**Product**
A folding crop-spraying quadcopter with a ten-litre tank. Farm-equipment dealers sell it to smallholders and spraying contractors.

**Why**
- Small, steep or wet fields are still sprayed from a knapsack.
- The users drive to the field in a pickup, with one or two people and no workshop.

**Performance**
- Payload: 10 litres of spray mix.
- Supply: 44.4 V, to suit the chargers our dealers already sell.
- Power in loaded hover: 3,400 W.
- Loaded flight: 0.13 h (about 8 minutes) on one battery, with charge in reserve.
- Greatest lift: at least 1.8 times the loaded weight, for gusts and braking.
- Spray rate: at least 2.5 litres a minute through standard 110-degree flat-fan tips.

**Size and mass**
- At most 19 kg with battery and empty tank, so that two people lift it easily.
- Open, with propellers turning: within a 2 m square landing mat.
- Folded, with the battery in: within 850 × 850 mm and 650 mm high, for the pickup bed.
- At least 50 mm of ground clearance under everything except what it stands on, for stubble.

**Use**
- Folded, opened and given a fresh battery by hand, without tools.
- Works in drizzle, dust and its own pesticide mist. The electronics must stay dry.

**Volume and cost**
- 3,000 a year.
- Build cost of at most 1,900 US dollars with one battery, without charger or remote control.
- Tooling must pay back within two years' output.

**Open**
Processes, suppliers and the split between made and bought parts are the designer's choice.

The designer's answer:

**What the power rating does to the weight**

The brief allows 19 kg empty, so 29 kg loaded. The 3,400 W rating is the tighter limit. I therefore aim for 17 kg with battery and 27 kg loaded, which is 27 × 9.81 / 4 = 66 N per rotor in hover.

At a given thrust, hover power falls as propeller diameter rises. A 762 mm (30 inch) propeller needs 2.6 N m at 2,650 rpm, or 722 W at the shaft. Four of them, with motor losses, pump and electronics, draw 76 A × 44.4 V = 3.4 kW. A 610 mm propeller would need about 762/610 = 1.25 times as much, 4.2 kW, and loses.

At 3,840 rpm I expect 138 N per rotor, which is 2.1 times the loaded weight. I design the structure for 150 N per rotor.

**Placing rotors, liquid and battery**

The wheelbase is 1,416 mm, so neighbouring rotors stand 1,001 mm apart with 239 mm between tip circles. The blades turn below the top of the canopy, and their tips pass 158 mm outside the body. Two rotors turn each way, so that their torques cancel.

The tank hangs under the body and the battery lies on the tank, centred within 6 mm of the rotor centre. A battery 200 mm behind the centre would be easier to reach, but its 4.7 kg would move 9 N of lift from the front pair to the rear pair for the whole flight.

The tank is clamped to the legs, not hung from the body. On landing, the liquid's weight then goes down the legs without passing through the body.

**Folding past the spray rods**

A boom that puts nozzles under rotors 1 m apart is wider than the 850 mm folded limit and would need folds of its own. I hang one nozzle on a short rod under each motor instead.

This rules out arms that fold downwards. A nozzle tip 385 mm out from the hinge and 259 mm below it would swing through a point √(385² + 259²) = 464 mm under the hinge. The hinge is 470 mm above the ground, so only 6 mm would be left for stubble. So the arms fold sideways through 133 degrees about vertical pivots. Each motor pod comes to rest on a rubber pad on the next hinge, behind a small catch.

**A joint that tightens by hand**

At 150 N the fold carries 150 × 0.385 = 58 N m. An over-centre latch is quicker, but its throw is fixed and wear turns into play. I use a sleeve nut over two nested half shells. Its thread is free after four turns, and its cone draws the halves together. The nut can run on 2.3 mm, which takes up 0.28 mm of wear on the diameter.

The hinge halves and nut are moulded in 30 % glass-filled nylon. Machined aluminium would be stiffer, but 12,000 sets a year would each carry the machining time, and the cost aim decides against it. Slides form the tube sockets, and the nut's thread is chased after moulding.

The inner arm is an eight-sided 6061 extrusion, 35 mm over flats, which cannot turn in its sockets. At the outer root screws it sees 150 × 0.556 = 83 N m, about 34 MPa with the holes deducted. The outer arm is a bought carbon tube, 40 mm outside with a 1.5 mm wall. Where it leaves the hinge it sees 48 N m / 1,683 mm³ = 28.5 MPa.

**Drive**

| Per rotor | Needed | Available |
|---|---|---|
| Hover torque | 2.6 N m | 3 N m rated |
| Full-thrust torque | 5.4 N m | 5.4 N m peak |

The motor drives the propeller directly. Stator and magnet ring are bought. I make the base, lower housing and rotor cap as aluminium die castings, since 12,000 of each a year carry the dies. Both housings clamp the carbon tube, and the finned lower one cools the 80 A controller.

Two 6901 bearings carry a 12 mm hardened stainless shaft. A circlip above the upper outer ring takes the lift, and a wave washer preloads the pair with 30 N. Twelve vanes under the rotor cap draw air through the winding.

The blades are moulded in 30 % glass-filled nylon and fold on steel bushes in a forged aluminium fork. I estimate 44 MPa in the blade neck at full thrust, still to be tested.

**Body, tank and landing gear**

The body is one glass-filled nylon moulding, 334 × 307 mm and 80 mm deep, with a slide for each arm socket. A white ASA canopy closes it on a foam gasket.

The tank is rotationally moulded polyethylene with a 3 mm wall. Blow moulding has a shorter cycle, but 3,000 tanks a year do not need it and its tool costs more. The threaded necks are injection moulded and spin-welded on.

Legs and skids are 18 × 1.5 mm aluminium tube, sawn and drilled, in moulded clamps. The legs splay by 20 degrees, so the tank cannot slide along them once both sides are clamped.

**Liquid outside, current inside**

A bought diaphragm pump draws from the sump through a strainer and feeds two risers. The hoses to the nozzles hang in rubber rings under the arms, so a leak stays out of the drives' wiring.

Each drive's wires run inside its arm in a braid, with slack in the outer tube for the fold. A rubber bush and sealant close each arm's entry to the central well. The 12-cell, 16 Ah battery feeds a varnished distribution board there. Pump and regulator are fused. The drives are not, because a blown fuse would drop the machine.

**Assembly and service**

1. Fit inserts, board, camera and lamp to the body, then the inner arms.
2. Hang the outer arms, and fit the drives with their spray rods.
3. Fit the left legs, slide the tank up them with its clamps and pump in place, and pass the right legs through their clamps.
4. Add skids, strainer, outlet cap, hoses, avionics and canopy, then the balanced propellers and the battery.

The battery is held by two hook-and-loop straps and slides out to the rear. The strainer comes out after the hose is released and the outlet cap unscrewed.

**Check against the brief**

- 10 litres: to be tested, by filling the first tank and flying it loaded.
- 44.4 V: met, with a 12-cell pack.
- 3,400 W in hover: to be tested; calculated at 3.4 kW, with no margin.
- 0.13 h: to be tested. It takes 3,400 × 0.13 = 442 Wh of the pack's 710 Wh.
- Lift of 1.8 times the weight: to be tested; calculated at 2.1.
- 2.5 litres a minute: to be tested. Four 015 tips pass about 3 litres a minute at 0.48 MPa, where the pump's bypass opens.
- Standard tips: met, 110-015.
- 19 kg: not shown. 17 kg is the aim; the parts' masses have to be added up and the first machine weighed.
- 2 m square: met, 1,001 + 762 = 1,763 mm.
- Folded size: met, at most 2 × (286 + 42 + 45) = 746 mm across the folded blades, and 567 mm high.
- 50 mm clearance: met, 67 mm under the outlet elbow.
- No tools for folding or battery: met, with sleeve nuts, straps and a plug.
- Drizzle, dust and mist: to be tested. The motors are open and rely on shedding water.
- 3,000 a year: the processes are chosen for it; to be tested in a pilot run.
- 1,900 dollars and tooling payback: not costed; before release, suppliers' prices for parts and tools have to be set against both limits. The rotationally moulded tank, nylon hinges, sawn-tube landing gear and bought motor parts, pump and nozzles serve it.

These weak spots stay open. Losing one drive loses the machine, and its 27 kg could fall on someone. The flight controller must therefore arm only once a fence and a greatest height have been entered for the field, and hold the machine inside both; these settings aren't in the model yet. A safe distance from people is still missed: before release it has to be worked out from the speed, the height and how far the machine travels after losing a drive. Full thrust uses all of the motor's peak torque, so it is for seconds only; how many has to be found from the winding's temperature. As drawn, a lost link disarms the drives, which in flight drops the machine; the flight controller has to be set to land it instead. There is no wired emergency stop: the pilot disarms by radio, then pulls the plug. If disarming fails, the hand has to pass between turning blades, so a safe stop is missed. Before release it needs a second radio switch that cuts all four throttle signals without the flight controller; its place in the throttle leads, its supply and its answer to a lost link have to be worked out. Tests must show that the speed controllers stop the rotors once their signal is cut, and that the switch has no false trips, which would drop the machine. The model doesn't have this switch. The tank has no baffles; flights with it half full must show that the machine stays steady as the liquid surges, or baffles have to be added. The nylon hinges and blade necks need endurance tests before release.

design.py (build123d, millimetres) builds the pieces and their assembly, and ends with product, the parts list, where each made piece names the folder of its shop programs. Its other words: bodies: what moves as one, the first standing still; joins: how the copies of a body hold; joints: a tree, each at 0 in the pose drawn; stops: copies that meet at the end of a range; order: each copy with the way it comes from, and how far; show: about six seconds of the product at work; slings: cloth or cord fast to two bodies; bends: pressed aside as the other moves; carries: the load of its use; yearly: how many are made in a year; spec: the ratings, loads, sizes and flows of such a product; drives: what moves each axis; tools: tool points with their payload; balances: it walks, flies, swims or balances; harnesses: wires and cables with their ends, holds and runs, cut to length. Part 1 of 4:

FILE: design.py
"""Folding four-rotor crop sprayer with a ten-litre tank. The nose points to -x."""

import functools
import math
from collections import namedtuple

from build123d import *


# Skeleton
WHEELBASE = 1416
MOTOR_R = WHEELBASE / 2
ARM_Z = 470
ARMS = {"rear right": 45, "front right": 135, "front left": 225, "rear left": 315}
SPINS = (-1, 1, -1, 1)  # from above, +1 is anticlockwise; two of each hand hold the heading
PIVOT_R, PIVOT_Y = 323, 26
FOLD = 133
DRAFT, LEAST_DRAFT = 1, 0.6
BOOT_BUSH, PUMP_BUSH, TETHER_BUSH, BUSH_FLANGE = 5, 6, 3, 0.75  # flanged bushes carry the screws through rubber

# Centre body
BODY_PLAN = [(167, 72), (85, 154), (0, 137)]  # one quarter
FACE_R = sum(BODY_PLAN[0]) / math.sqrt(2)
NOSE_X = BODY_PLAN[0][0]
RIM_Z, SKIRT_Z, RIB_TOP = 504, 436, 500
BODY_WALL, DECK_T, RIB_T = 4.2, 2.6, 2.1
GROOVE_IN, GROOVE_W, GROOVE_DEEP = 1, 2, 2
GASKET_T = 3
WELL_R, WELL_WALL, WELL_Z = 63, 3, 424
RIB_RINGS = (88, 124)
ROOT_SCREWS, ROOT_SEAT = (104, 152), 23
PANEL_X, PANEL_TOP, PANEL_FLUTES = (-66, 72), 488, (-57, -44, -28, -12, 12, 28, 44, 57)
BOARD_Z, BOARD_T, BOARD_R = 433, 2, 54
BOARD_HOLES = [(x, y) for x in (-34, 34) for y in (-34, 34)]
PLATE_HOLES = [(sx * x, sy * y) for x, y in ((66, 27.3), (88, 36.5)) for sx in (-1, 1) for sy in (-1, 1)]
LEAD_PORT, LEAD_PORT_D, PUMP_PORT, PUMP_PORT_D = (0, 42), 25, (24, 108), 16
LEAD_TAIL, LEAD_GRIP, PUMP_GRIP = 8, 6.8, 4.3  # the grommets close on wires of 7.2 and a sleeve of 4.5
LAMP_Z, LAMP_W, LAMP_H, LAMP_CORNER, LAMP_PLAY = 486, 30, 16, 3, 0.2
CAMERA_Z = 484
CAMERA_SCREW_Y, CAMERA_EAR, CAMERA_PORT = 51, 2.5, 9
CAMERA_HOLES = [(-CAMERA_SCREW_Y, 4), (0, CAMERA_PORT), (CAMERA_SCREW_Y, 4)]  # y, diameter

# Canopy: its spine and front cheeks are arched about one cross axis, its rear cheeks about another
CANOPY_WALL, CANOPY_SKIRT, CANOPY_LEAN, CANOPY_LAP = 2.4, 3.1, 8, 0.3
HEIGHT = 567
SPINE_R, SPINE_HALF, SPINE_CROWN = 332, 55, 9
SPINE_Z = HEIGHT - SPINE_R - SPINE_CROWN
FRONT_CHEEK = [(40, 329), (170, 295)]  # y, radius
REAR_CHEEK, REAR_AXIS = [(40, 463), (170, 439)], (25, 80)
BROW_Z = 514
CANOPY_STEP = [(18, 65, 547), (-8, 130, 533), (29, 65, 536)]
CANOPY_CREASE = [(3, 121, 527), (133, 99, 518), (3, 129, 514)]
CANOPY_SCREWS = [(x, s * y) for x, y in ((-134, 73), (-62, 130), (62, 124), (146, 68)) for s in (-1, 1)]
CANOPY_SEAT = 2

# Tank: each facet is three corners on the +y side
TANK_WALL, TANK_ROUND = 3, 6
FLOOR_Z, LEDGE_Z, RAIL_Z, SUMP_Z, SEAM_Z = 278, 230, 305, 137, 203
TANK_HULL = [
    [(0, 0, FLOOR_Z), (50, 0, FLOOR_Z), (0, 50, FLOOR_Z)],
    [(-217, 65, 270), (-181, 92, 267), (-128, 108, 280)],
    [(-217, 65, 273), (-222, 65, SEAM_Z), (-138, 149, SEAM_Z)],
    [(-100, 151, SEAM_Z), (100, 151, SEAM_Z), (0, 122, FLOOR_Z)],
    [(124, 149, SEAM_Z), (170, 72, SEAM_Z), (148, 68, FLOOR_Z)],
    [(170, 0, SEAM_Z), (170, 50, SEAM_Z), (148, 0, FLOOR_Z)],
    [(170, 0, SEAM_Z), (170, 50, SEAM_Z), (125, 0, 146)],
    [(-60, 70, SUMP_Z), (78, 151, SEAM_Z), (125, 30, 146)],
    [(-100, 151, SEAM_Z), (100, 151, SEAM_Z), (0, 70, SUMP_Z)],
    [(-139, 70, SUMP_Z), (-222, 65, SEAM_Z), (-138, 149, SEAM_Z)],
    [(-139, 0, SUMP_Z), (-139, 50, SUMP_Z), (-232, 0, SEAM_Z)],
    [(-232, 0, SEAM_Z), (-232, 50, SEAM_Z), (-226, 0, 273)],
    [(0, 0, SUMP_Z), (50, 0, SUMP_Z), (0, 50, SUMP_Z)],
]
TANK_BAND = [
    [(0, 0, LEDGE_Z), (50, 0, LEDGE_Z), (0, 50, LEDGE_Z)],
    [(-100, 167, SEAM_Z), (100, 167, SEAM_Z), (0, 166, LEDGE_Z)],
    [(-110, 167, SEAM_Z), (-136, 146, SEAM_Z), (-109, 166, LEDGE_Z)],
    [(106, 167, SEAM_Z), (124, 147, SEAM_Z), (105, 166, LEDGE_Z)],
    [(-150, 0, SEAM_Z), (-150, 50, SEAM_Z), (-149, 0, LEDGE_Z)],
    [(125, 0, SEAM_Z), (125, 50, SEAM_Z), (124, 0, LEDGE_Z)],
    [(0, 0, 201), (50, 0, 201), (0, 50, 201)],
]
TANK_RAILS = [
    [(0, 0, RAIL_Z), (50, 0, RAIL_Z), (0, 50, RAIL_Z)],
    [(-100, 147, LEDGE_Z), (100, 147, LEDGE_Z), (0, 134, RAIL_Z)],
    [(-148, 104, RAIL_Z), (-118, 134, RAIL_Z), (-132, 147, LEDGE_Z)],
    [(-150, 0, RAIL_Z), (-150, 50, RAIL_Z), (-181, 0, 263)],
    [(-195, 0, 240), (-195, 50, 240), (-195, 0, 263)],
    [(-214, 65, 273), (-219, 65, SEAM_Z), (-135, 149, SEAM_Z)],
    [(97, 0, RAIL_Z), (97, 50, RAIL_Z), (114, 0, 283)],
    [(114, 0, 283), (114, 50, 283), (120, 0, LEDGE_Z)],
    [(0, 0, 207), (50, 0, 207), (0, 50, 207)],
]
TANK_CHIN = [(-287, 264), (-258, 229), (-205, 193)]  # x, z
BAY_FRONT, BAY_HALF = -127, 101
NOTCH_HALF, NOTCH_Z, RECESS_Z, RECESS_DEEP = 22, 293, 260, 11
FILLER_AT, FILLER_TILT, NOSE_HALF = (-222, 0, 288), 15, 64
NECK_D, NECK_H = 108, 30
SUMP_X, SUMP_D, SUMP_H = -89, 42, 18
FOOT_Y, FOOT_SPAN, FOOT_HOLE, WASHER_T = 154, 15, 6, 0.8  # wide holes take up the scatter of the tank's shrinkage
RAIL_HOLES = [(x, s * y) for x, y in ((-140, 50), (-65, 118), (65, 118)) for s in (-1, 1)]  # for accessories
TRAY_HOLES, TRAY_SLOT, TRAY_PAD, TRAY_T = [(x, y) for x in (-100, 86) for y in (-89, 89)], (9, 4.5), 2, 2
CAP_D, CAP_TOP, CAP_WALL = 120, 35, 3
SEAL_D, SEAL_BORE, SEAL_T = 110, 97, 3
TETHER_W, TETHER_T, LUG_X, LUG_Z = 20, 2, -68.5, 13
RING_D, RING_T, LUG_T = 118, 3.6, 7.4
STUD_D, STUD_PITCH, STUD_LENGTH, STUD_DRILL = 13.16, 1.337, 7, 11.8  # G1/4
ELBOW_D, ELBOW_HEX, ELBOW_DROP, ELBOW_REACH, ELBOW_GRIP = 18, 5.5, 16.5, 24.5, 18
VENT_D, VENT_THREAD, VENT_SEAT = 6, 12, 40.5

# Battery
BATTERY_X, BATTERY_HALF, BATTERY_H = (-120, 109), 82.5, 89
TRAY_TOP, GRIP_T, GRIP_Y = FLOOR_Z + TRAY_PAD + TRAY_T, 1, 71
BATTERY_Z = TRAY_TOP + GRIP_T
STRAPS, STRAP_W, STRAP_T = (-68, 53), 20, 1.2
BATTERY_SOCKET = (0, BATTERY_HALF, 340)

# Arm: x runs outward from the pivot
INNER_AF, INNER_START, INNER_LENGTH = 35, 96, 215
SOCKET_PLAY, LAND_T, CABLE_WAY = 0.5, 4.5, 31
LAND_PLAY, CRUSH = 0.15, 0.04  # a side
OUTER_D, OUTER_WALL, OUTER_START = 40, 1.5, 8
COLLAR_D, COLLAR_T, COLLAR_FLUTES = 58, 11, 40
BUSH_R, BUSH_DEEP, LEAD_RISE = WELL_R - WELL_WALL - 0.1, 4.4, 7
HINGE_START, HINGE_R, HINGE_SEAT = -73, 21.8, 21.5
HINGE_SCREWS, PORT_X, PORT_D, PORT_SEAT = (-59, -27), -43, 10, 20.4
YOKE_X, YOKE_Y, LUG_IN, LUG_OUT = (-10, 2), (-29, 19.5), 22, 27.5
KNUCKLE_R, KNUCKLE_HALF, BUSH_D, MOUTH_R = 5.8, 21.1, 7, 2.5
RIVET_XS, RIVET_HOLE, RIVET_SEAT = (29.5, 39.5), 3.3, 22  # they key the outer tube in its hinge, under the sleeve nut
NEST_R, SHELL_END, NEST_END, WEDGE = 22, 44, 66, 0.06
NUT_R, NUT_LENGTH, NUT_RIBS = 27.8, 70.5, 30
REST_T, REST_W, REST_TIP, REST_SCREW_Z, REST_SHELF, REST_FOOT = 5.4, 16, -60, 14, -24, 4
PAD_D, PAD_H, PAD_STEM = 10, 6, 4
RING_RS, HOSE_DROP, RING_W = (240, 485), 34, 6
STRETCH = 1.06  # of rubber rings, boots and hoses on what they grip

# Drive: z from the arm's axis, x from the rotor's
POD_R, POD_WALL, DECK_Z, POD_FLOOR, POD_BOTTOM = 45, 2.5, 11, -19, -22
CLAMP_X, TUBE_END, CLAMP_R = -104, -52, 22.6
CLAMP_GAP, CLAMP_HEEL = 0.4, 14  # the housings meet only beyond the heel, so that their screws squeeze the tube
KEY_X, KEY_SEAT = -84, 23.6
CLAMP_SCREWS = [(x, y) for x in (-96, -64) for y in (-23.5, 23.5)]  # close to the tube, so that the ears hardly pry on the shell; tightened to 1 N m
EAR_H, EAR_HOLE = 10, 3.4
POD_SCREWS, POD_SEAT, POD_DRAINS = [(24, -23), (24, 23)], -7, [(0, -29), (0, 29)]
POD_FINS = [(-21, 22), (-15, 22), (15, 16), (21, 16), (27, 16), (33, 14)]  # x, half length
CATCH_X, CATCH = (7.5, 18.5), [(24.4, -16.8), (28.8, -21.2), (29.8, -21.2), (38.4, -18), (39, -12)]  # y, z
TOWER_D, TOWER_FOOT, TOWER_TOP, STATOR_Z = 30, 2.8, 36, 16
BEARING_BORE, BEARING_D, BEARING_W, BEARING_ZS = 12, 24, 6, (6, 26)  # 6901
CLIP_GROOVE_D, CLIP_GROOVE_W, CLIP_T = 25.2, 1.3, 1.2  # DIN 472
WAVE_T, WAVE_H = 0.3, 1.2  # 2.1 high when free; it preloads both bearings with 30 N
SPACER_D, SPACER_BORE, SPACER_RIM, SPACER_STEP = 15, 12.2, 23.4, 1.5
STATOR_D, STATOR_H, SLOTS, POLES = 81, 20, 36, 42
BELL_R, BELL_Z, BELL_BORE, BELL_TOP, VENT_H = 44.5, (13.5, 39), 86, 45, 2.4
VANE_ANGLES, VANE_T, VANE_FOOT = range(0, 360, 30), 2.2, 8
SHAFT_HEAD_D, SHAFT_HEAD_H, SHAFT_PRESS, SHAFT_END = 15, 3, 0.04, 6.3  # it ends inside the lower ring, so that the end screw clamps the rings
HUB_HOLES = [(x, y) for x in (-8.1, 8.1) for y in (-8.1, 8.1)]  # on a 23 circle
BLADE_R, BLADE_T, ROOT_R, NECK_LENGTH = 42, 9.8, 14, 90
FORK_Z, FORK_TOP, HUB_T, HUB_BOSS, HUB_PAD, POST_Z, FORGE_DRAFT = 11, 22, 4, 2, 1, 1, 3
SHIM_D, SHIM_T, EYE_BUSH_D, EYE_SEAT, EYE_PLAY = 20, 0.5, 10, 2, 0.2
BRAKE_R, BRAKE_CORD, BRAKE_GROOVE = 7.75, 1.5, (2.1, 1)  # an O-ring, squeezed by a fifth, presses each blade's washers
PILOT_D, PLATE_BORE, BOLT_HOLE, BOLT_RECESS = 15.1, 11, 5.3, 9.5
# x from the bolt, leading edge, trailing edge, pitch angle, thickness. A pair lifts 66 N for 2.6 N m at 2650 rpm, and 138 N for
# 5.4 N m at 3840; the neck then bears 25 and 44 MPa.
BLADE_ROWS = [
    (2, 13.5, -13.5, 0, 9.4), (18, 14, -15, 2, 9.4), (34, 14, -19, 9, 8.4), (52, 15, -30, 16, 6.3), (70, 16, -41, 18, 5.7),
    (90, 17, -45, 18, 5.4), (115, 17, -44, 17.5, 4.8), (145, 16, -41, 17, 4.2), (180, 15, -37, 16, 3.7), (215, 14, -32, 15, 3.3),
    (250, 13, -27, 14, 3), (280, 12, -22, 13, 2.7), (305, 11, -18, 12, 2.4), (322, 10, -15, 11.5, 2.2), (333, 7, -12, 11, 1.9), (339, 1, -11, 11, 1.4),
]
BLADE_EDGE, BLADE_LAG, BLADE_LEAD = 0.9, 129, 136
SLIT_W = 1.4  # slits core the root out from below; they run with the stress, along the neck and round the eye's back
SLIT_PATH = [(0, 8, -0.2, 0), (10, 7.4, 0.8, 0), (18, 7.4, 0.9, 2), (34, 7.4, 1, 8), (48, 7.4, -0.2, 12), (66, 7.4, -3.6, 15)]  # x, spacing, floor, its slope
ESC_X, ESC_HALF, ESC_TOP, ESC_LUG, PHASE_X = (-26, 16), 19, -3, 2.5, 32
LEAD_CLIP, LEAD_CLIP_D, LEAD_CLIP_T, LEAD_CLIP_REACH = (-42, 0, -7), 9.5, 1.2, 11
TAP_DRILLS, TAP_DEEP, DRILL_DEEP = {3: 2.5, 4: 3.3}, 7, 8.5  # blind threads
LENS_X, LENS_Z, LED_X = (-66, -38), -24, -45
LENS_H, LENS_WALL = 6, 2
DRAIN_D, LENS_DRAIN = 4.5, (-57, 0, LENS_Z - LENS_H + LENS_WALL)  # the lens is the pod's lowest place
BOOT_END, BOOT_SCREW_Y, ROD_D, ROD_Z, ROD_SLOT = -74, 15, 14, (-44, -202), (-82, -95)
VALVE_Z, NOZZLE_CAP_Z, NOZZLE_TIP_Z = -215, -236, -259
UNION_AT, UNION_LEAN, UNION_HALF = (-32, 0, -58), 42, 14

# Landing gear: z runs up the leg from the skid's axis
SKID_Y, SKID_LENGTH, FOAM_D, FOAM_LENGTH = 260, 520, 37, 175
SKID_Z, SKID_HALF, FOAM_BORE = FOAM_D / 2, SKID_LENGTH / 2 - 2, 17
LEG_X, LEG_D, LEG_WALL, SPLAY = 65, 18, 1.5, 20
LEG_Z, FITTING_R = (9.2, 434), 12.2
TEE_BOLTS, TEE_EARS, TEE_SEAT, TEE_EAR_SEAT = (0, 19), [(-13.5, 37), (13.5, 37)], 12.6, 5
PINCH_Y, PINCH_HALF = -15.5, 5.2
SOCKET_START, TANK_CLAMP_Z, RISER_CLIP_Z, JAW_T = 396, (236, 268), 322, 1.6
SOCKET_PINCH, TANK_PINCH = (403, 419), (244, 260)
FLANGE_HOLES, FLANGE_T = [(x, y) for x in (-17, 17) for y in (-13, 13)], 4

# Spray circuit
PUMP_X, PUMP_Z, PUMP_OUT = (4, 50, 123), 110, (-17, 96)
PUMP_FEET, PUMP_PAD = [(x, y) for x in (59, 83) for y in (-26, 26)], 2
MAIN_TEE_X, RISER_X, SIDE_TEE, TEE_ARM, COLLET_T = -50, -46, (-41, 141, 428), 18, 2.5
RISER_D, HOSE_D, HOSE_GRIP = 8, 6, 9
SUCTION_D, SUCTION_BORE, SUCTION_BEND, PUMP_IN, PUMP_BARB = 10, 7, 50, (12, 28, 100), 12

# Coarse threads; start, and the nut's mouth and relief, are places along the frame's z
ThreadForm = namedtuple("ThreadForm", "frame core_r deep play pitch start turns mouth relief")
SLEEVE = ThreadForm(Plane.YZ, core_r=24.2, deep=1.3, play=0.2, pitch=5, start=9, turns=3, mouth=8.5, relief=29)
NECK_THREAD = ThreadForm(Plane.XY, core_r=NECK_D / 2, deep=2, play=0.5, pitch=5, start=14, turns=2, mouth=7, relief=28)
SUMP_THREAD = ThreadForm(Plane.XY, core_r=SUMP_D / 2, deep=1, play=0.2, pitch=4.5, start=1.5, turns=2, mouth=13, relief=1.5)
THREAD_LAND, RELIEF_W = 1.5, 4


# Shared features

X, Y, Z = Vector(1, 0, 0), Vector(0, 1, 0), Vector(0, 0, 1)
CUT, COMMON = Mode.SUBTRACT, Mode.INTERSECT


def tan(degrees):
    return math.tan(math.radians(degrees))


def polar(radius, degrees, z=0):
    return Vector(radius * math.cos(math.radians(degrees)), radius * math.sin(math.radians(degrees)), z)


def level(z):
    return Plane.XY.offset(z)


def station(x):
    """The plane across an arm; its own axes are y and z."""
    return Plane.YZ.offset(x)


def outline(plane, points, radius=0):
    with BuildSketch(plane) as sketch:
        Polygon(*points, align=None)
        if radius:
            fillet(sketch.vertices(), radius)
    return sketch.sketch


def oblong(u0, u1, v0, v1):
    return [(u0, v0), (u1, v0), (u1, v1), (u0, v1)]


def octagon(flats):
    return [tuple(polar(flats / 2 / math.cos(math.pi / 8), 22.5 + 45 * k))[:2] for k in range(8)]


def inset(points, by):
    """The polygon with each side moved inward."""
    area = sum(a[0] * b[1] - b[0] * a[1] for a, b in zip(points, points[1:] + points[:1]))
    corners = []
    for before, here, after in zip(points[-1:] + points[:-1], points, points[1:] + points[:1]):
        a, b = (Z.cross(Vector(q) - Vector(p)).normalized() for p, q in ((before, here), (here, after)))
        corners.append(tuple(Vector(here) + (a + b) * (math.copysign(1, area) * by / (1 + a.dot(b))))[:2])
    return corners


def prism(plane, points, length, draft=0, radius=0, mode=Mode.ADD):
    """A polygon extruded from its plane; it narrows by the draft on its way."""
    if not draft:
        return extrude(outline(plane, points, radius), length, dir=plane.z_dir, mode=mode)
    lean = abs(length) * tan(draft)
    return loft([outline(plane, points, radius), outline(plane.offset(length), inset(points, lean), radius and radius - lean)], ruled=True, mode=mode)


def turned(points, at=(0, 0, 0), along=Z, mode=Mode.ADD):
    """A profile of (radius, height) points revolved about an axis, at one place or at a list of places."""
    frame = Plane((0, 0, 0), z_dir=along)
    with BuildPart() as feature:
        revolve(outline(Plane(frame.origin, x_dir=frame.x_dir, z_dir=-frame.y_dir), points), Axis(frame.origin, along))
    with Locations(*(at if isinstance(at, list) else [at])):
        add(feature.part, mode=mode)


def post(d, length, at=(0, 0, 0), along=Z, draft=0, mode=Mode.ADD):
    turned([(0, 0), (d / 2, 0), (d / 2 - length * tan(draft), length), (0, length)], at, along, mode)


def hole(d, depth, at=(0, 0, 0), along=-Z, draft=0):
    post(d, depth, at, along, draft, CUT)


def tapped_hole(d, at, along):
    core = TAP_DRILLS[d] / 2
    turned([(0, 0), (d / 2, 0), (d / 2, TAP_DEEP), (core, TAP_DEEP), (core, DRILL_DEEP), (0, DRILL_DEEP + core / tan(59))], at, along, CUT)


def sleeve(outside, bore, start, end, along=Z):
    with BuildPart() as part:
        turned(oblong(bore / 2, outside / 2, start, end), along=along)
    return part.part


def rib(a, b, root_z, tip_z, thick, draft=LEAST_DRAFT):
    """A drafted rib that stands on the line from a to b."""
    run = Vector(*b) - Vector(*a)
    tip = thick / 2 - abs(tip_z - root_z) * tan(draft)
    with BuildPart() as web:
        prism(Plane(Vector(*a), x_dir=Z.cross(run), z_dir=run), [(-thick / 2, root_z), (thick / 2, root_z), (tip, tip_z), (-tip, tip_z)], run.length)
    return web.part


def octagon_seat(plane, depth):
    """The room for an inner tube, from its shoulder to its mouth: drafted, with a lead-in, and on each flat a straight land that bears the tube.

    The lands clear the largest tube; two crush ribs on each take up the play of a smaller one, and the screws draw the lands down.
    """
    flats = INNER_AF + SOCKET_PLAY
    mouth = flats + 2 * depth * tan(LEAST_DRAFT)
    with BuildPart() as seat:
        prism(plane, octagon(flats), depth, -LEAST_DRAFT)
        land = [(1.7, 5.4), (-CRUSH, 3.6), (-CRUSH, 3.2), (LAND_PLAY, 3)]
        with BuildSketch(plane) as ribs, PolarLocations(INNER_AF / 2, 8):
            Polygon(*land, *[(x, -y) for x, y in land[::-1]], align=None)
        extrude(ribs.sketch, depth, mode=CUT)
        prism(plane.offset(depth), octagon(mouth + 0.6), -2, 30)
    return seat.part


def thread_turns(form, start, turns, play=0):
    """A right-handed 60-degree thread, turn by turn. Its middle starts on the frame's x."""
    back, crest = form.core_r - 0.3, form.core_r + form.deep + play
    foot = THREAD_LAND / 2 + (crest - back) * tan(30)
    with BuildPart() as turn:
        with BuildLine() as path:
            Helix(form.pitch, form.pitch, form.core_r)
        sweep(outline(Plane.XZ, [(back, -foot), (crest, -THREAD_LAND / 2), (crest, THREAD_LAND / 2), (back, foot)]), path.wire(), is_frenet=True)
    return [form.frame.offset(start + k * form.pitch).location * turn.part for k in range(turns)]


def outside_thread(form):
    return thread_turns(form, form.start, form.turns)


def inside_thread(form):
    """Chased after moulding, from the mouth into a relief"""
    low, high = sorted((form.mouth, form.relief))
    first = math.floor((low - form.start) / form.pitch)
    turns = math.ceil((high - form.start) / form.pitch) - first
    turned(oblong(form.core_r - 1, form.core_r + form.deep + form.play + 0.1, -RELIEF_W / 2, RELIEF_W / 2), form.frame.offset(form.relief).origin, form.frame.z_dir, CUT)
    for turn in thread_turns(form, form.start + first * form.pitch, turns, form.play):
        add(turn, mode=CUT)


def flat(point):
    return tuple(point)[:2]


def trim(corners, inside, by=0):
    """Cuts off all that lies beyond the plane through three corners, moved toward the inside."""
    a, b, c = map(Vector, corners)
    out = (b - a).cross(c - a).normalized()
    out = out if out.dot(a - Vector(inside)) > 0 else -out
    split(bisect_by=Plane(a - out * by, z_dir=out), keep=Keep.BOTTOM)


def both_sides(corners):
    return [corners, [(x, -y, z) for x, y, z in corners]]


# Body and canopy

QUARTERS = [(1, 1), (-1, 1), (-1, -1), (1, -1)]
HALF_PLAN = BODY_PLAN + [(-x, y) for x, y in BODY_PLAN[1::-1]]
PLAN = HALF_PLAN + [(-x, -y) for x, y in HALF_PLAN]
LEG_TOP_Y = SKID_Y - (SKIRT_Z - SKID_Z) * tan(SPLAY)
LEG_BOSSES = [(sx * (LEG_X + x), sy * (LEG_TOP_Y + y)) for sx, sy in QUARTERS for x, y in FLANGE_HOLES]
DECK_TOP, DECK_BOTTOM = ARM_Z + DECK_T / 2, ARM_Z - DECK_T / 2
NOSE = Plane((-NOSE_X + (RIM_Z - CAMERA_Z) * tan(DRAFT), 0, CAMERA_Z), x_dir=-Y, z_dir=(-1, 0, -tan(DRAFT)))


def body_ribs():
    """Rings and spokes above the deck, a grid below it"""
    lines_x = [LEG_X + x for x in (FLANGE_HOLES[0][0], FLANGE_HOLES[-1][0])]
    lines_y = [LEG_TOP_Y + y for y in (FLANGE_HOLES[0][1], FLANGE_HOLES[-1][1])]
    spokes, grid = [], []
    for inner, outer in zip(octagon(2 * WELL_R - 3), octagon(2 * RIB_RINGS[1])):
        x, y = min(CANOPY_SCREWS, key=lambda screw: math.dist(screw, outer))
        spokes += [(inner, outer), (outer, (x, y)), ((x, y), (x, 1.25 * y) if abs(y) > abs(x) else (1.25 * x, 0.85 * y))]
    for s in (-1, 1):
        grid += [((0, s * (WELL_R - 2)), (0, s * 140)), ((s * (WELL_R - 2), 0), (s * NOSE_X, 0))]
        grid += [((s * lines_x[0], y * 52), (s * lines_x[0], y * 150)) for y in (-1, 1)]
        grid += [((s * lines_x[1], -156), (s * lines_x[1], 156)), ((s * 118, -98), (s * 118, 98))]
        grid += [((-lines_x[1], s * y), (lines_x[1], s * y)) for y in lines_y]
        grid += [((s * lines_x[1], y), (s * NOSE_X, y)) for y in (-42, 42)]
    with BuildPart() as ribs:
        for ring in RIB_RINGS[::-1]:
            prism(level(ARM_Z), octagon(2 * ring + RIB_T), RIB_TOP - ARM_Z, LEAST_DRAFT)
            prism(level(ARM_Z), octagon(2 * ring - RIB_T), RIB_TOP - ARM_Z, -LEAST_DRAFT, mode=CUT)
        add([rib(a, b, ARM_Z + 0.5, RIB_TOP, RIB_T) for a, b in spokes] + [rib(a, b, ARM_Z - 0.5, SKIRT_Z, RIB_T) for a, b in grid])
        prism(level(RIM_Z), inset(PLAN, 3), -90, mode=COMMON)
    return ribs.part


@functools.cache
def arm_socket():
    """The barrel for an arm along x, with its screw bosses and the toothed chin under it."""
    with BuildPart() as socket:
        add([rib((FACE_R - 13, y), (FACE_R - 2.5, y), ARM_Z, SKIRT_Z - 8, 2.6) for y in (-28, -19, -10, 10, 19, 28)])
        trim([(FACE_R - 2.5, 0, SKIRT_Z + 0.5), (FACE_R - 2.5, 9, SKIRT_Z + 0.5), (FACE_R - 10, 0, SKIRT_Z - 8)], (FACE_R - 8, 0, ARM_Z))
        trim([(FACE_R - 12.9, 0, ARM_Z), (FACE_R - 12.9, 9, ARM_Z), (FACE_R - 12, 0, SKIRT_Z - 8)], (FACE_R - 8, 0, ARM_Z))
        turned([(0, WELL_R - 2), (18.5, WELL_R - 2), (18.5, INNER_START - 4), (21.6, INNER_START - 1), (22.2, FACE_R - 2), (0, FACE_R - 2)], Z * ARM_Z, X)
        for way in (Z, -Z):
            post(9.4, ROOT_SEAT, [(r, 0, ARM_Z) for r in ROOT_SCREWS], way, DRAFT)
    return socket.part


@functools.cache
def arm_bore():
    """The seat of an inner tube, with its lead-in, screw holes and the cable way to the well."""
    shoulder = Plane((INNER_START, 0, ARM_Z), x_dir=Y, z_dir=X)
    with BuildPart() as bore:
        add(octagon_seat(shoulder, FACE_R - INNER_START))
        post(CABLE_WAY, INNER_START - WELL_R + 6, shoulder.origin, -X, LEAST_DRAFT)
        post(3.4, 2 * ROOT_SEAT, [(r, 0, ARM_Z - ROOT_SEAT) for r in ROOT_SCREWS])
    return bore.part


def body_shell():
    """Wall and deck, with the fluted flank panels, the gasket's groove and the pump lead's port."""
    with BuildPart() as panels:
        edges = (PANEL_X[0], *PANEL_FLUTES, PANEL_X[1])
        for a, b in zip(edges, edges[1:]):
            prism(Plane.XZ.offset(-160), [(a + 0.7, SKIRT_Z - 1), (b - 0.7, SKIRT_Z - 1), (b - 1.3, PANEL_TOP), (a + 1.3, PANEL_TOP)], 320)
        prism(level(RIM_Z), inset(PLAN, 1.2), -80, DRAFT, mode=CUT)
    with BuildPart() as shell:
        prism(level(RIM_Z), PLAN, SKIRT_Z - RIM_Z, DRAFT, 5)
        add(panels.part, mode=CUT)
        prism(level(RIM_Z), inset(PLAN, BODY_WALL), DECK_TOP - RIM_Z, LEAST_DRAFT, mode=CUT)
        prism(level(SKIRT_Z), inset(PLAN, BODY_WALL), DECK_BOTTOM - SKIRT_Z, LEAST_DRAFT, mode=CUT)
        add(rim_band(GROOVE_IN, GROOVE_W, GROOVE_DEEP), mode=CUT)
        hole(PUMP_PORT_D, DECK_T, (*PUMP_PORT, DECK_TOP))
        prism(level(RIB_TOP), octagon(2 * WELL_R - WELL_WALL), -40, mode=CUT)
    return shell.part


def body_well():
    """The well for the distribution board"""
    with BuildPart() as well:
        for end in (RIB_TOP, WELL_Z):
            prism(level(ARM_Z), octagon(2 * WELL_R), end - ARM_Z, LEAST_DRAFT)
        prism(level(RIB_TOP), octagon(2 * (WELL_R - WELL_WALL) + 0.6), WELL_Z + DECK_T - RIB_TOP, LEAST_DRAFT, mode=CUT)
        post(8.2, BOARD_Z - WELL_Z - 1, [(x, y, WELL_Z + 1) for x, y in BOARD_HOLES], Z, DRAFT)
        hole(4, 6, [(x, y, BOARD_Z) for x, y in BOARD_HOLES])
        hole(LEAD_PORT_D, DECK_T, (*LEAD_PORT, WELL_Z), Z)
    return well.part


def insert_bore(depth, at, along):
    """The seat of an M3 insert, cored on to that depth."""
    turned([(0, 0), (2, 0), (2, 4.5), (2 - (depth - 4.5) * tan(0.8), depth), (0, depth)], at, along, CUT)


def lamp_window(grow=0):
    w, h = LAMP_W / 2, LAMP_H / 2
    return inset([(3 - w, LAMP_Z - h), (w - 3, LAMP_Z - h), (w, LAMP_Z + h), (-w, LAMP_Z + h)], -grow)


@functools.cache
def body_moulding():
    over_socket = [(x, y) for x, y in LEG_BOSSES if abs(abs(x) - abs(y)) < 20]
    with BuildPart() as body:
        add([body_shell(), body_well(), *[Rot(0, 0, angle) * arm_socket() for angle in ARMS.values()]])
        for places, z in ((CANOPY_SCREWS, RIM_Z), (PLATE_HOLES, PLATE_Z), (LEG_BOSSES, SKIRT_Z)):
            post(8.8, abs(z - ARM_Z), [(x, y, ARM_Z) for x, y in places], Z * (z - ARM_Z), LEAST_DRAFT)
        add(body_ribs())
        add([Rot(0, 0, angle) * arm_bore() for angle in ARMS.values()], mode=CUT)
        for places, z in ((CANOPY_SCREWS, RIM_Z), (PLATE_HOLES, PLATE_Z)):
            insert_bore(z - DECK_TOP, [(x, y, z) for x, y in places], -Z)
        insert_bore(DECK_BOTTOM - SKIRT_Z, [(x, y, SKIRT_Z) for x, y in LEG_BOSSES if (x, y) not in over_socket], Z)
        insert_bore(13, [(x, y, SKIRT_Z) for x, y in over_socket], Z)
    return body.part


def make_body():
    with BuildPart() as openings:
        prism(station(NOSE_X), lamp_window(LAMP_PLAY), -6, radius=LAMP_CORNER)
        for y, d in CAMERA_HOLES:
            post(d, 7, NOSE.offset(1).origin + Y * y, -NOSE.z_dir)
    with BuildPart() as body:
        add(body_moulding())
        add(openings.part, mode=CUT)
    return body.part


def rim_band(start, width, height):
    with BuildPart() as band:
        prism(level(RIM_Z - GROOVE_DEEP), inset(PLAN, start), height, radius=4)
        prism(level(RIM_Z - GROOVE_DEEP), inset(PLAN, start + width), height, radius=3, mode=CUT)
    return band.part


def make_gasket():
    """Snug in its groove, and so soft that the canopy's thin rim squeezes it by a third"""
    return rim_band(GROOVE_IN, GROOVE_W, GASKET_T)


def arch(section, x, z):
    """A roof panel: its section of (y, radius) swept about a cross axis."""
    with BuildPart() as panel:
        revolve(Plane((x, 0, z), x_dir=Y, z_dir=(1, 0, 1)) * section, Axis((x, 0, z), Y), 90)
    return panel.part


@functools.cache
def canopy_form(wall=0, skirt=0):
    """The canopy's outside or, with its walls, the room under it."""
    cheek = lambda rows: outline(Plane.XY, [(y, r - wall) for y, r in rows] + [(y, r - 90) for y, r in rows[::-1]])
    with BuildSketch() as spine:
        with BuildLine():
            ridge, foot = (SPINE_HALF - 0.6 * wall, SPINE_R - 0.87 * wall), (SPINE_HALF + 60 - 0.6 * wall, SPINE_R - 63 - 0.87 * wall)
            ThreePointArc(ridge, (0, SPINE_R + SPINE_CROWN - wall), (-ridge[0], ridge[1]))
            Polyline(ridge, foot, (-foot[0], foot[1]), (-ridge[0], ridge[1]))
        make_face()
        fillet(spine.vertices().group_by(Axis.Y)[-1], 10 - wall)
    with BuildPart() as front:
        add(arch(cheek(FRONT_CHEEK), 0, SPINE_Z))
        trim(CANOPY_STEP, (-80, 90, RIM_Z), wall)
    with BuildPart() as rear:
        add(arch(cheek(REAR_CHEEK), *REAR_AXIS))
        trim(CANOPY_CREASE, (60, 60, RIM_Z), wall)
        split(bisect_by=station(-20))
    with BuildPart() as form:
        prism(level(RIM_Z - 5), oblong(-20, 180, -170, 170), BROW_Z - wall - RIM_Z + 5)
        add(arch(spine.sketch, 0, SPINE_Z))
        for side in (front.part, rear.part):
            add([side, side.mirror(Plane.XZ)])
        prism(level(RIM_Z - 5), oblong(-180, 0, -170, 170), 10 - wall)
        with BuildPart(mode=Mode.PRIVATE) as skirt_wall:
            rims = [outline(level(RIM_Z + h), inset(PLAN, skirt - CANOPY_LAP + h * tan(CANOPY_LEAN)), 5.3 - skirt) for h in (0, 70)]
            loft(rims, ruled=True)
        add(skirt_wall.part, mode=COMMON)
    return form.part


def make_canopy():
    wells = [(x, y, RIM_Z) for x, y in CANOPY_SCREWS]
    with BuildPart() as room:
        add(canopy_form(CANOPY_WALL, CANOPY_SKIRT))
        hole(10, 40, wells, Z, -DRAFT)
    with BuildPart() as canopy:
        add(canopy_form())
        add(room.part, mode=CUT)
        turned([(0, 0), (1.7, 0), (1.7, CANOPY_SEAT), (3.1, CANOPY_SEAT), (3.6, 40), (0, 40)], wells, Z, CUT)
    return canopy.part


# Electronics

PLATE_Z, PLATE_T = RIB_TOP + 1, 3  # held by two screws at each corner, it rings at 170 Hz or more; blades pass at 128 at most
SHELF_Z = PLATE_Z + PLATE_T
PLATE_PLAN = [(118, 46), (38, 46), (38, 25)]  # one quarter; the waist lets the cables up
PLATE_TONGUE, COMPASS_X = [(150, 16), (104, 46)], 128  # it carries the compass out to the tail
CONTROLLER, UNIT_X, UNIT_W = (70, 44, 17), (-116, -76), 28
SOCKET_Z = SHELF_Z + 8
BOARD_SOCKETS = {**{f"J{k + 2}": (flat(polar(28, angle)), angle + 90) for k, angle in enumerate(ARMS.values())}, "J6": ((0, 29), 0), "J7": ((0, -42), 0)}  # place, turn
LEAD_WIRES, LEAD_HOLE_D = [X * -6.5, X * 6.5], 5.6
CAMERA_TILT, CAMERA_HALF, CAMERA_DEEP = 10, (46, 15), 27
CAMERA = Plane((-NOSE_X - 8, 0, CAMERA_Z), x_dir=-Y, z_dir=(-1, 0, -tan(CAMERA_TILT)))
CAMERA_EYES = [(-31, 17), (0, 15), (31, 17)]  # place, diameter


def make_avionics_plate():
    half = PLATE_TONGUE + PLATE_PLAN[1:] + [(-x, y) for x, y in PLATE_PLAN[::-1]]
    with BuildPart() as plate:
        prism(Plane.XY, half + [(x, -y) for x, y in half[::-1]], PLATE_T, radius=6)
        for x, y in PLATE_HOLES:
            hole(3.4, PLATE_T, (x, y, 0), Z)
    return plate.part


def make_power_board():
    with BuildPart() as board:
        prism(Plane.XY, octagon(2 * BOARD_R), BOARD_T)
        for x, y in BOARD_HOLES:
            hole(3.2, BOARD_T, (x, y, 0), Z)
        hole(LEAD_HOLE_D, BOARD_T, [Vector(LEAD_PORT) + wire for wire in LEAD_WIRES], Z)
    return board.part


def make_battery_grommet():
    """Shuts the well's floor, with a tight sleeve for each of the battery's wires."""
    r, top = LEAD_PORT_D / 2 + 0.2, DECK_T + 1.6
    with BuildPart() as grommet:
        turned([(0, -1.6), (r + 2, -1.6), (r + 2, 0), (r, 0), (r, DECK_T), (r + 0.6, DECK_T + 0.3), (r - 0.6, top), (0, top)])
        post(LEAD_GRIP + 4.4, LEAD_TAIL, LEAD_WIRES, -Z, 4)
        hole(LEAD_GRIP, top + LEAD_TAIL, [wire + Z * top for wire in LEAD_WIRES])
    return grommet.part


def module_case(length, width, height):
    with BuildPart() as case:
        prism(Plane.XY, oblong(-length / 2, length / 2, -width / 2, width / 2), height, radius=3)
        chamfer(case.edges().group_by(Axis.Z)[-1], 1.2)
    return case.part


# Place, way out and pins. Each kind of port has its own number of pins; lamp and satellite receiver share one CAN bus.
CONTROLLER_PORTS = {
    **{f"motor {k + 1}": (Vector(sx * 20, sy * CONTROLLER[1] / 2, SOCKET_Z), Y * sy, 3) for k, (sx, sy) in enumerate(QUARTERS)},
    "pump": (Vector(0, CONTROLLER[1] / 2, SOCKET_Z), Y, 2),
    **{name: (Vector(sx * CONTROLLER[0] / 2, sy * 12, SOCKET_Z), X * sx, pins) for (name, pins), (sx, sy) in zip((("lamp", 4), ("radio", 5), ("power", 6), ("satellite", 4)), QUARTERS)},
}
RADIO_PORTS = {"supply": (Vector(-20, -8, 6), -X, 2), "camera": (Vector(-20, 6, 6), -X, 4)}


def gh_sockets(ports):
    """Sockets for JST GH plugs."""
    for at, out, pins in ports.values():
        half = 1.25 * (pins + 1) / 2 + 0.2
        prism(Plane(at, x_dir=Z.cross(out), z_dir=out), oblong(-half, half, -2.3, 2.3), -3.2, mode=CUT)


def make_flight_controller():
    with BuildPart() as unit:
        add(Pos(0, 0, SHELF_Z) * module_case(*CONTROLLER))
        gh_sockets(CONTROLLER_PORTS)
    return unit.part


def make_regulator():
    return module_case(UNIT_X[1] - UNIT_X[0], UNIT_W, 16)


def make_receiver():
    with BuildPart() as unit:
        add(module_case(UNIT_X[1] - UNIT_X[0], UNIT_W, 13))
        gh_sockets(RADIO_PORTS)
    return unit.part


def make_satellite_receiver():
    with BuildPart() as unit:
        add(module_case(UNIT_X[1] - UNIT_X[0], UNIT_W, 12))
        prism(level(12), oblong(-12.5, 12.5, -12.5, 12.5), 4, radius=3)
    return unit.part


def make_rear_lens():
    with BuildPart() as lens:
        prism(station(NOSE_X), lamp_window(2), 2.4, 3, 5)
        fillet(lens.edges().group_by(Axis.X)[-1], 1.2)
        prism(station(NOSE_X), lamp_window(LAMP_PLAY / 2), -4, DRAFT, LAMP_CORNER - LAMP_PLAY / 2)
        prism(station(NOSE_X - 4), lamp_window(-1.6), 4.4, DRAFT, 1.4, CUT)
    return lens.part


def make_status_lamp():
    with BuildPart() as lamp:
        prism(station(NOSE_X - 4), lamp_window(-0.3), -5, radius=2.6)
        for y in (-7, 0, 7):
            post(5, 2, (NOSE_X - 4, y, LAMP_Z), X, 20)
    return lamp.part


def camera_outline(by=0):
    w, h = CAMERA_HALF
    return oblong(by - w, w - by, by - h, h - by)


def make_camera_bracket():
    """A wedge-shaped tray, which aims the pod down. Two screws through its ears hold it on the nose."""
    ears = [X * -CAMERA_SCREW_Y, X * CAMERA_SCREW_Y]
    with BuildPart() as bracket:
        prism(Plane.XY, camera_outline(), 14, DRAFT, 6)
        prism(Plane.XY, oblong(-CAMERA_SCREW_Y - 5, CAMERA_SCREW_Y + 5, -5, 5), CAMERA_EAR, DRAFT, 4)
        prism(level(CAMERA_EAR), camera_outline(2.4), 12, -DRAFT, 3.6, CUT)
        split(bisect_by=Plane(NOSE.location.inverse() * CAMERA.location), keep=Keep.BOTTOM)
        hole(CAMERA_PORT, CAMERA_EAR, along=Z)
        hole(3.4, CAMERA_EAR, ears, Z)
    return bracket.part


def make_camera_shell():
    with BuildPart() as shell:
        prism(Plane.XY, camera_outline(), CAMERA_DEEP, 2, 6)
        fillet(shell.edges().group_by(Axis.Z)[-1], 2.5)
        post(21, 3, Z * CAMERA_DEEP, Z, 20)
        prism(Plane.XY, camera_outline(2), CAMERA_DEEP - 2, 2, 4, CUT)
        for x, d in CAMERA_EYES:
            hole(d + 0.2, 6, (x, 0, CAMERA_DEEP - 2), Z, -2)
    return shell.part


def make_camera():
    with BuildPart() as camera:
        prism(level(CAMERA_DEEP - 2), camera_outline(4), -12, radius=3)
        for x, d in CAMERA_EYES:
            turned([(0, 0), (d / 2, 0), (d / 2, 2), (d / 4, 3.2), (0, 3.5)], (x, 0, CAMERA_DEEP - 2))
    return camera.part


# Tank

FILLER = Plane(FILLER_AT, x_dir=(1, 0, tan(FILLER_TILT)), z_dir=(-tan(FILLER_TILT), 0, 1))


def faceted(facets, inside):
    """A block cut to its facets, one edge radius under size."""
    with BuildPart() as block:
        with Locations(inside):
            Box(600, 600, 600)
        for facet in facets:
            for corners in both_sides(facet):
                trim(corners, inside, TANK_ROUND)
    return block.part


@functools.cache
def tank_blocks():
    """Hull, waist band, battery rails and nose, each one edge radius under size."""
    r = TANK_ROUND
    with BuildPart() as rails:
        add(faceted(TANK_RAILS, (0, 0, 260)))
        prism(level(RAIL_Z), oblong(BAY_FRONT - 2 - r, 200, -BAY_HALF - 2 - r, BAY_HALF + 2 + r), -100, 4, 14 + r, CUT)
        flare = lambda z: NOTCH_HALF + r + (z - RECESS_Z) * tan(12)
        for floor, start in ((NOTCH_Z, 0), (RECESS_Z, 147 - RECESS_DEEP - r)):
            with BuildPart(mode=Mode.PRIVATE) as notch:
                prism(Plane.XZ, [(-flare(floor - r), floor - r), (flare(floor - r), floor - r), (flare(320), 320), (-flare(320), 320)], -180, radius=r + 6 if start else 0)
                if start:
                    trim([(-50, start, LEDGE_Z), (50, start, LEDGE_Z), (0, start - 13, RAIL_Z)], (0, 200, 280))
                mirror(about=Plane.XZ)
            add(notch.part, mode=CUT)
    with BuildPart() as nose:
        half, top = NOSE_HALF - r - 1, 320
        post(2 * half, 150, (FILLER_AT[0], 0, top), -Z, -1.5)
        prism(station(FILLER_AT[0]), [(-half, top), (half, top), (half + 150 * tan(1.5), top - 150), (-half - 150 * tan(1.5), top - 150)], 72)
        split(bisect_by=FILLER.offset(-r), keep=Keep.BOTTOM)
        split(bisect_by=level(RAIL_Z - 2.5 - r), keep=Keep.BOTTOM)
        for (x0, z0), (x1, z1) in zip(TANK_CHIN, TANK_CHIN[1:]):
            trim([(x0, 0, z0), (x0, 50, z0), (x1, 0, z1)], (-200, 0, 260), r)
    with BuildPart() as hull:
        add(faceted(TANK_HULL, (0, 0, 220)))
        for a, b, c in (map(Vector, corners) for corners in both_sides(TANK_HULL[4])):  # a stiffening channel down each rear corner
            out = (b - a).cross(c - a).normalized()
            facet = Plane((a + b) / 2, x_dir=(a - b) * a.Y, z_dir=out * out.X)
            prism(facet, [(-11 - r, 24), (11 + r, 24), (24 + r, 100), (-24 - r, 100)], -r - 4, radius=r + 2, mode=CUT)
    return hull.part, faceted(TANK_BAND, (0, 0, 215)), rails.part, nose.part


@functools.cache
def tank_form(wall=0):
    """The tank's outside as one solid or, with its wall, the room within."""
    with BuildPart() as form:
        add([block.solid().offset_3d([], TANK_ROUND - wall, kind=Kind.ARC) for block in tank_blocks()])
    return form.part


FOOT_HOLES = [(sx * (LEG_X + x), sy * FOOT_Y) for sx, sy in QUARTERS for x in (-FOOT_SPAN, FOOT_SPAN)]
LEDGE_INSERTS = [Vector(x, y, LEDGE_Z) for x, y in FOOT_HOLES]
RAIL_INSERTS = [Vector(x, y, RAIL_Z) for x, y in RAIL_HOLES]
TRAY_INSERTS = [Vector(x, y, FLOOR_Z + TRAY_PAD) for x, y in TRAY_HOLES]
PUMP_INSERTS = [Vector(x, y, SUMP_Z - PUMP_PAD) for x, y in PUMP_FEET]
PUMP_BASE = oblong(PUMP_FEET[0][0], PUMP_FEET[-1][0], PUMP_FEET[0][1], PUMP_FEET[-1][1])
SUMP = Vector(SUMP_X, 0, SUMP_Z - SUMP_H)
NECK_WALL, NECK_SEAT, STUB_H, POCKET_DEEP = 3.5, 5, 4, 8
FLASH_TRAP = (1, 0.8)  # a rebate round each weld, wide and high
FILLER_BORE, SUMP_BORE = NECK_D - 2 * NECK_SEAT, SUMP_D - 2 * NECK_SEAT
TANK_OPENINGS = [(FILLER_BORE, FILLER.offset(STUB_H).origin, -FILLER.z_dir), (SUMP_BORE, SUMP + Z * (SUMP_H - STUB_H), Z)]


@functools.cache
def tank_shape(wall=0):
    """The form with the stubs of its necks, and pads and pockets for inserts."""
    with BuildPart() as necks:
        for d, at, out in ((NECK_D, FILLER.origin, FILLER.z_dir), (SUMP_D, SUMP + Z * SUMP_H, -Z)):
            r = d / 2 - wall
            turned([(0, -8), (r + wall / 3, -8), (r + wall / 3, -wall), (r - 0.1 - wall / 5, STUB_H - 1.1 * wall), (0, STUB_H - 1.1 * wall)], at, out)
        prism(level(SUMP_Z - PUMP_PAD + wall), inset(PUMP_BASE, 0.6 * wall - 11), 20, -40, 8 - 0.6 * wall)
        if not wall:
            post(13, 5, TRAY_INSERTS, -Z, -40)
    with BuildPart() as pockets:
        r, floor, blend, flare = 2.5 + wall, POCKET_DEEP + wall, 0.3 + 0.5 * wall, 0.2 + 0.3 * wall
        for places, out in ((TRAY_INSERTS + LEDGE_INSERTS + RAIL_INSERTS, Z), (PUMP_INSERTS, -Z)):
            turned([(0, -1), (r + flare, -1), (r + flare, wall), (r, wall + flare), (r, floor - blend), (r - blend, floor), (0, floor)], places, -out)
    with BuildPart() as shape:
        add([tank_form(wall), necks.part])
        add(pockets.part, mode=CUT)
    return shape.part


def make_tank():
    # rotationally moulded with one even wall, its necks welded on
    with BuildPart() as tank:
        add(tank_shape())
        add(tank_shape(TANK_WALL), mode=CUT)
        for d, at, along in TANK_OPENINGS:
            hole(d, 2 * TANK_WALL, at, along)
    return tank.part


def tank_neck(form, mouth, foot):
    """A threaded neck with a pilot, to be spin-welded onto its stub."""
    r, inward, (wide, high) = form.core_r, math.copysign(1, foot - mouth), FLASH_TRAP
    pilot, end, trap = r - NECK_SEAT - 0.05, foot + inward * TANK_WALL, foot - inward * high
    with BuildPart() as neck:
        turned([(r, mouth), (r, trap), (r - wide, trap), (r - wide, foot), (pilot, foot), (pilot - 0.1, end), (pilot - 2, end), (pilot - 1.9, foot - 2.5 * inward), (r - NECK_WALL - 0.4, foot - 3 * inward), (r - NECK_WALL, mouth)])
        add(outside_thread(form))
    return neck.part


def make_filler_neck():
    root, crest = NECK_THREAD.core_r - 1, NECK_THREAD.core_r + NECK_THREAD.deep
    with BuildPart() as neck:
        add(tank_neck(NECK_THREAD, NECK_H, STUB_H))
        turned([(root, 0), (crest, 0), (crest, 1), (root, 1.8)], Z * (STUB_H + FLASH_TRAP[1]))  # keeps the neck ring
    return neck.part


def make_sump_neck():
    return tank_neck(SUMP_THREAD, 0, SUMP_H - STUB_H)


def filler_cap_moulding():
    r, bore, under, rim = CAP_D / 2, NECK_D / 2 + NECK_THREAD.play, CAP_TOP - CAP_WALL, NECK_THREAD.mouth
    with BuildPart() as cap:
        turned([(0, under), (bore, under), (bore + 0.3, rim), (r, rim), (r - 0.5, CAP_TOP - 1), (r - 2.5, CAP_TOP + 1.5), (r - 5, CAP_TOP + 1.5), (r - 7, CAP_TOP), (0, CAP_TOP)])
        turned([(0, VENT_SEAT - VENT_THREAD), (VENT_D, VENT_SEAT - VENT_THREAD), (VENT_D + 0.1, under), (VENT_D + 0.1, CAP_TOP), (VENT_D, VENT_SEAT), (0, VENT_SEAT)])
        hole(4.7, VENT_THREAD - 2, Z * VENT_SEAT, draft=DRAFT)
        hole(36, 30, [polar(r + 16.6, 15 + 30 * k, 13) for k in range(12)], Z, -DRAFT)
        add([rib(flat(polar(20, angle)), flat(polar(r - 4.5, angle)), CAP_TOP - 0.5, CAP_TOP + 1.3, 3, 15) for angle in (0, 60, 120, 240, 300)])
    return cap.part


def make_filler_cap():
    with BuildPart() as cap:
        add(filler_cap_moulding())
        inside_thread(NECK_THREAD)
        hole(VENT_D, VENT_THREAD, Z * VENT_SEAT)
    return cap.part


def make_cap_seal():
    """Closed-cell foam, tight in the cap; about 100 N, or 3 N m by hand, squeeze it by a third"""
    return sleeve(SEAL_D, SEAL_BORE, 0, SEAL_T)


def make_vent():
    """Its head seats on the cap's boss, and keeps the tether's eye, which turns on that boss."""
    r, rim = VENT_D / 2, CAP_TOP + TETHER_T + 0.4 - VENT_SEAT
    with BuildPart() as vent:
        turned([(1.5, -VENT_THREAD), (r, -VENT_THREAD), (r, 0), (VENT_D + 0.5, 0), (VENT_D + 0.5, rim), (15, rim), (15, 0), (13, 1.5), (1.5, 1.5)])
    return vent.part

def make_neck_ring():
    """Caught under the neck's flange when the neck is welded on; its end play leaves room for the weld to sink, so it stays free to turn."""
    with BuildPart() as ring:
        post(RING_D, RING_T, draft=DRAFT)
        prism(Plane.XY, oblong(LUG_X + 1, -NECK_D / 2, -8, 8), RING_T, DRAFT)
        prism(Plane.XY, oblong(LUG_X, LUG_X + 3, -10, 10), LUG_Z + 6, LEAST_DRAFT)
        prism(Plane.XY, oblong(LUG_X + 1, LUG_X + LUG_T, -3.2, 3.2), LUG_Z + 4, LEAST_DRAFT)
        hole(NECK_D + 1.4, RING_T, along=Z, draft=DRAFT)
        hole(2.3, LUG_T, (LUG_X, 0, LUG_Z), X)
    return ring.part


def make_tether():
    top, end = CAP_TOP + TETHER_T / 2, LUG_X - TETHER_T / 2
    with BuildPart() as tether:
        with BuildSketch(Plane.XZ):
            with BuildLine():
                FilletPolyline((11, top), (-44, top), (-62, 54), (-89, 54), (-89, 30), (end, 23), (end, LUG_Z - 7), radius=[14, 18, 14, 12, 5])
                offset(amount=TETHER_T / 2)
            make_face()
        extrude(amount=TETHER_W / 2, both=True)
        hole(12.6, TETHER_T, Z * CAP_TOP, Z)
        hole(4.5, TETHER_T, (LUG_X, 0, LUG_Z), -X)
    return tether.part


OUTLET_Z, OUTLET_THREAD = -26, STUD_LENGTH + 2
ELBOW = Plane(SUMP + Z * OUTLET_Z, x_dir=Y, z_dir=-Z)
OUTLET_GAP = 2  # the strainer's rim stops the cap, with the O-ring squeezed by a fifth


def outlet_cap_moulding():
    """The hose leaves it through a swivel elbow, so that it may stop at any angle."""
    r, bore, rim, floor = SUMP_D / 2 + 4, SUMP_D / 2 + SUMP_THREAD.play, SUMP_THREAD.mouth, OUTLET_Z + OUTLET_THREAD
    with BuildPart() as cap:
        turned([(bore + 0.2, rim), (r, rim), (r - 0.3, -4.6), (20, -4.6), (19.8, -17), (10.3, -20), (10.2, OUTLET_Z), (5.7, OUTLET_Z), (5.6, floor), (8, floor), (16.6, -14.4), (16.8, -OUTLET_GAP), (bore, -OUTLET_GAP)])
        post(4, 16, [polar(r, 18 + 36 * k, rim) for k in range(10)], -Z, 1.5)
    return cap.part


def make_outlet_cap():
    with BuildPart() as cap:
        add(outlet_cap_moulding())
        inside_thread(SUMP_THREAD)
        hole(STUD_D, OUTLET_THREAD, Z * OUTLET_Z, Z)
    return cap.part


def make_strainer():
    """A mesh basket whose rim lies between neck and cap"""
    pilot = SUMP_D / 2 - NECK_WALL + 0.04  # a push fit in the neck; the cap clamps the rim
    with BuildPart() as strainer:
        turned([(13, -OUTLET_GAP), (18.2, -OUTLET_GAP), (18.2, 0), (pilot, 0), (pilot - 0.1, 2), (13.8, 2.3), (12, 24), (0, 24), (0, 23), (11, 23)])
        with Locations(Z * 12), PolarLocations(12.5, 12):
            Box(5, 2.5, 17, mode=CUT)
    return strainer.part


def make_elbow_stud():
    with BuildPart() as stud:
        prism(Plane.XY, hexagon(16), ELBOW_HEX)
        post(STUD_D, STUD_LENGTH, along=-Z)
        post(SUCTION_BORE + 2, ELBOW_HEX + 4)
        hole(SUCTION_BORE, 20, Z * -STUD_LENGTH, Z)
    return stud.part


def make_elbow():
    """Swivels on its stud."""
    corner = Z * ELBOW_DROP
    with BuildPart() as elbow:
        post(ELBOW_D, ELBOW_DROP - ELBOW_HEX + ELBOW_D / 2, Z * ELBOW_HEX)
        fillet(elbow.edges().group_by(Axis.Z)[-1], 5)
        post(ELBOW_D - 1, ELBOW_REACH, corner, X)
        for d, depth in ((SUCTION_BORE + 2.1, 4.1), (SUCTION_BORE, ELBOW_DROP - ELBOW_HEX + 4)):
            hole(d, depth, Z * ELBOW_HEX, Z)
        for d, depth in ((SUCTION_D + 2, 4), (SUCTION_D, ELBOW_GRIP), (SUCTION_BORE - 0.5, ELBOW_REACH)):
            hole(d, depth, corner + X * ELBOW_REACH, -X)
    return elbow.part


def make_battery_tray():
    middle = sum(STRAPS) / 2
    with BuildPart() as tray:
        with BuildSketch():
            add(outline(Plane.XY, oblong(BATTERY_X[0] - 2, BATTERY_X[1] + 3, -96, 96), 14))
            for x, y in TRAY_HOLES:  # slots toward the middle follow the tank's shrinkage
                with Locations((x, y)):
                    SlotOverall(*TRAY_SLOT, rotation=math.degrees(math.atan2(y, x - middle)), mode=CUT)
            with Locations(*[(x, 0) for x in (*STRAPS, middle)]):
                SlotOverall(STRAP_W + 10, 4, mode=CUT)
            with Locations(*[(x, s * (BATTERY_HALF - 0.5)) for x in (*STRAPS, middle) for s in (-1, 1)]):
                SlotOverall(STRAP_W + 2, 4, mode=CUT)
            for s in (-1, 1):  # herringbone of lightening slots
                with Locations(*[(-84 + 20 * k, s * 38) for k in range(9)]):
                    SlotOverall(58, 6, rotation=s * 55, mode=CUT)
        extrude(amount=TRAY_T)
    return tray.part


def make_grip_strip():
    """Keeps the battery from sliding"""
    with BuildPart() as strip:
        prism(Plane.XY, oblong(*BATTERY_X, -5, 5), GRIP_T)
    return strip.part


def make_battery():
    (front, back), half = BATTERY_X, BATTERY_HALF
    with BuildPart() as battery:
        prism(station(front + 2), oblong(1.5 - half, half - 1.5, 0, BATTERY_H - 1.5), back - front - 4, radius=5)
        for start in (front, back - 28):
            with BuildPart(mode=Mode.PRIVATE) as end_cap:
                prism(station(start), oblong(-half, half, 0, BATTERY_H), 28, radius=6)
                chamfer(end_cap.edges().filter_by(Plane.YZ), 1.4)
            add(end_cap.part)
        for y in (-52, -26, 0, 26, 52):
            prism(station(front), oblong(y - 11, y + 11, 12, BATTERY_H - 12), 1.2, radius=3, mode=CUT)
        for y in (-66, 66):
            prism(station(front + 30), oblong(y - 2, y + 2, BATTERY_H - 3, BATTERY_H), back - front - 60, mode=CUT)
        with BuildSketch(level(20)):
            with BuildLine():
                FilletPolyline((back - 2, -62), (back + 28, -62), (back + 47, -48), (back + 47, 48), (back + 28, 62), (back - 2, 62), radius=10)
            trace(line_width=6)
        extrude(amount=20)
        post(11, 1, (back - 14, -half, 35), -Y)
        prism(Plane.XZ.offset(half), oblong(front + 3, front + 8, 12, 72), -0.6, radius=1.5, mode=CUT)  # charge gauge and its lamps
        post(3, 0.6, [(front + 11, -half, 28 + 12 * k) for k in range(4)], -Y, 20)
        socket = Plane(Vector(BATTERY_SOCKET) - Z * BATTERY_Z, x_dir=X, z_dir=Y)  # QS8
        prism(socket, oblong(-16, 16, -9, 9), -2, radius=2)
        prism(socket, oblong(-12.7, 12.7, -6.2, 6.2), -14.5, mode=CUT)
        prism(socket, oblong(-11.5, 11.5, -5, 5), -14.5)
        hole(8, 14, [socket.origin + X * x for x in (-6, 6)], -Y)
    return battery.part


def make_strap():
    half, top, under = BATTERY_HALF - 1.5, BATTERY_H - 1.5, -GRIP_T - TRAY_T
    with BuildPart() as strap:
        with BuildSketch(Plane.YZ) as loop:
            Polygon(*oblong(-half - STRAP_T, half + STRAP_T, under - STRAP_T, top + STRAP_T), align=None)
            fillet(loop.vertices().group_by(Axis.Y)[-1], 5 + STRAP_T)
            fillet(loop.vertices().group_by(Axis.Y)[0], STRAP_T)
        extrude(amount=STRAP_W / 2, both=True)
        with BuildSketch(Plane.YZ) as held:
            Polygon(*oblong(-half, half, under, top), align=None)
            fillet(held.vertices().group_by(Axis.Y)[-1], 5)
        extrude(amount=STRAP_W / 2, both=True, mode=CUT)
    return strap.part


# Arm and its folding joint

SIDES = (Z, Y, -Z, -Y)
REST_X = sum(YOKE_X) / 2
REST_PAD = Vector(REST_X, REST_TIP + 6, REST_SHELF)
RIVETS = [Vector(x, RIVET_SEAT, 0) for x in RIVET_XS]
OUTER_LENGTH = MOTOR_R + TUBE_END - PIVOT_R - OUTER_START
TUBE_HOLES = [(r - PIVOT_R, way) for r in ROOT_SCREWS for way in (Z, -Z)] + [(x, way) for x in HINGE_SCREWS for way in SIDES]


def wedge_r(x):
    """The cone by which the sleeve nut draws the hinge halves together. The nut can run on 2.3 mm, which takes up 0.28 of diameter."""
    return SLEEVE.core_r - (x - SLEEVE.relief) * WEDGE


def make_inner_tube():
    with BuildPart() as tube:
        start = station(INNER_START - PIVOT_R)
        prism(start, octagon(INNER_AF), INNER_LENGTH, radius=3)
        half = INNER_AF / 2 - LAND_T  # a smooth square bore leaves 2 of wall at the corners and 1.5 diameters for the threads
        prism(start, oblong(-half, half, -half, half), INNER_LENGTH, radius=7, mode=CUT)
        for x, way in TUBE_HOLES:
            hole(3, LAND_T, X * x + way * INNER_AF / 2, -way)
        hole(PORT_D, LAND_T, (PORT_X, 0, INNER_AF / 2))
    return tube.part
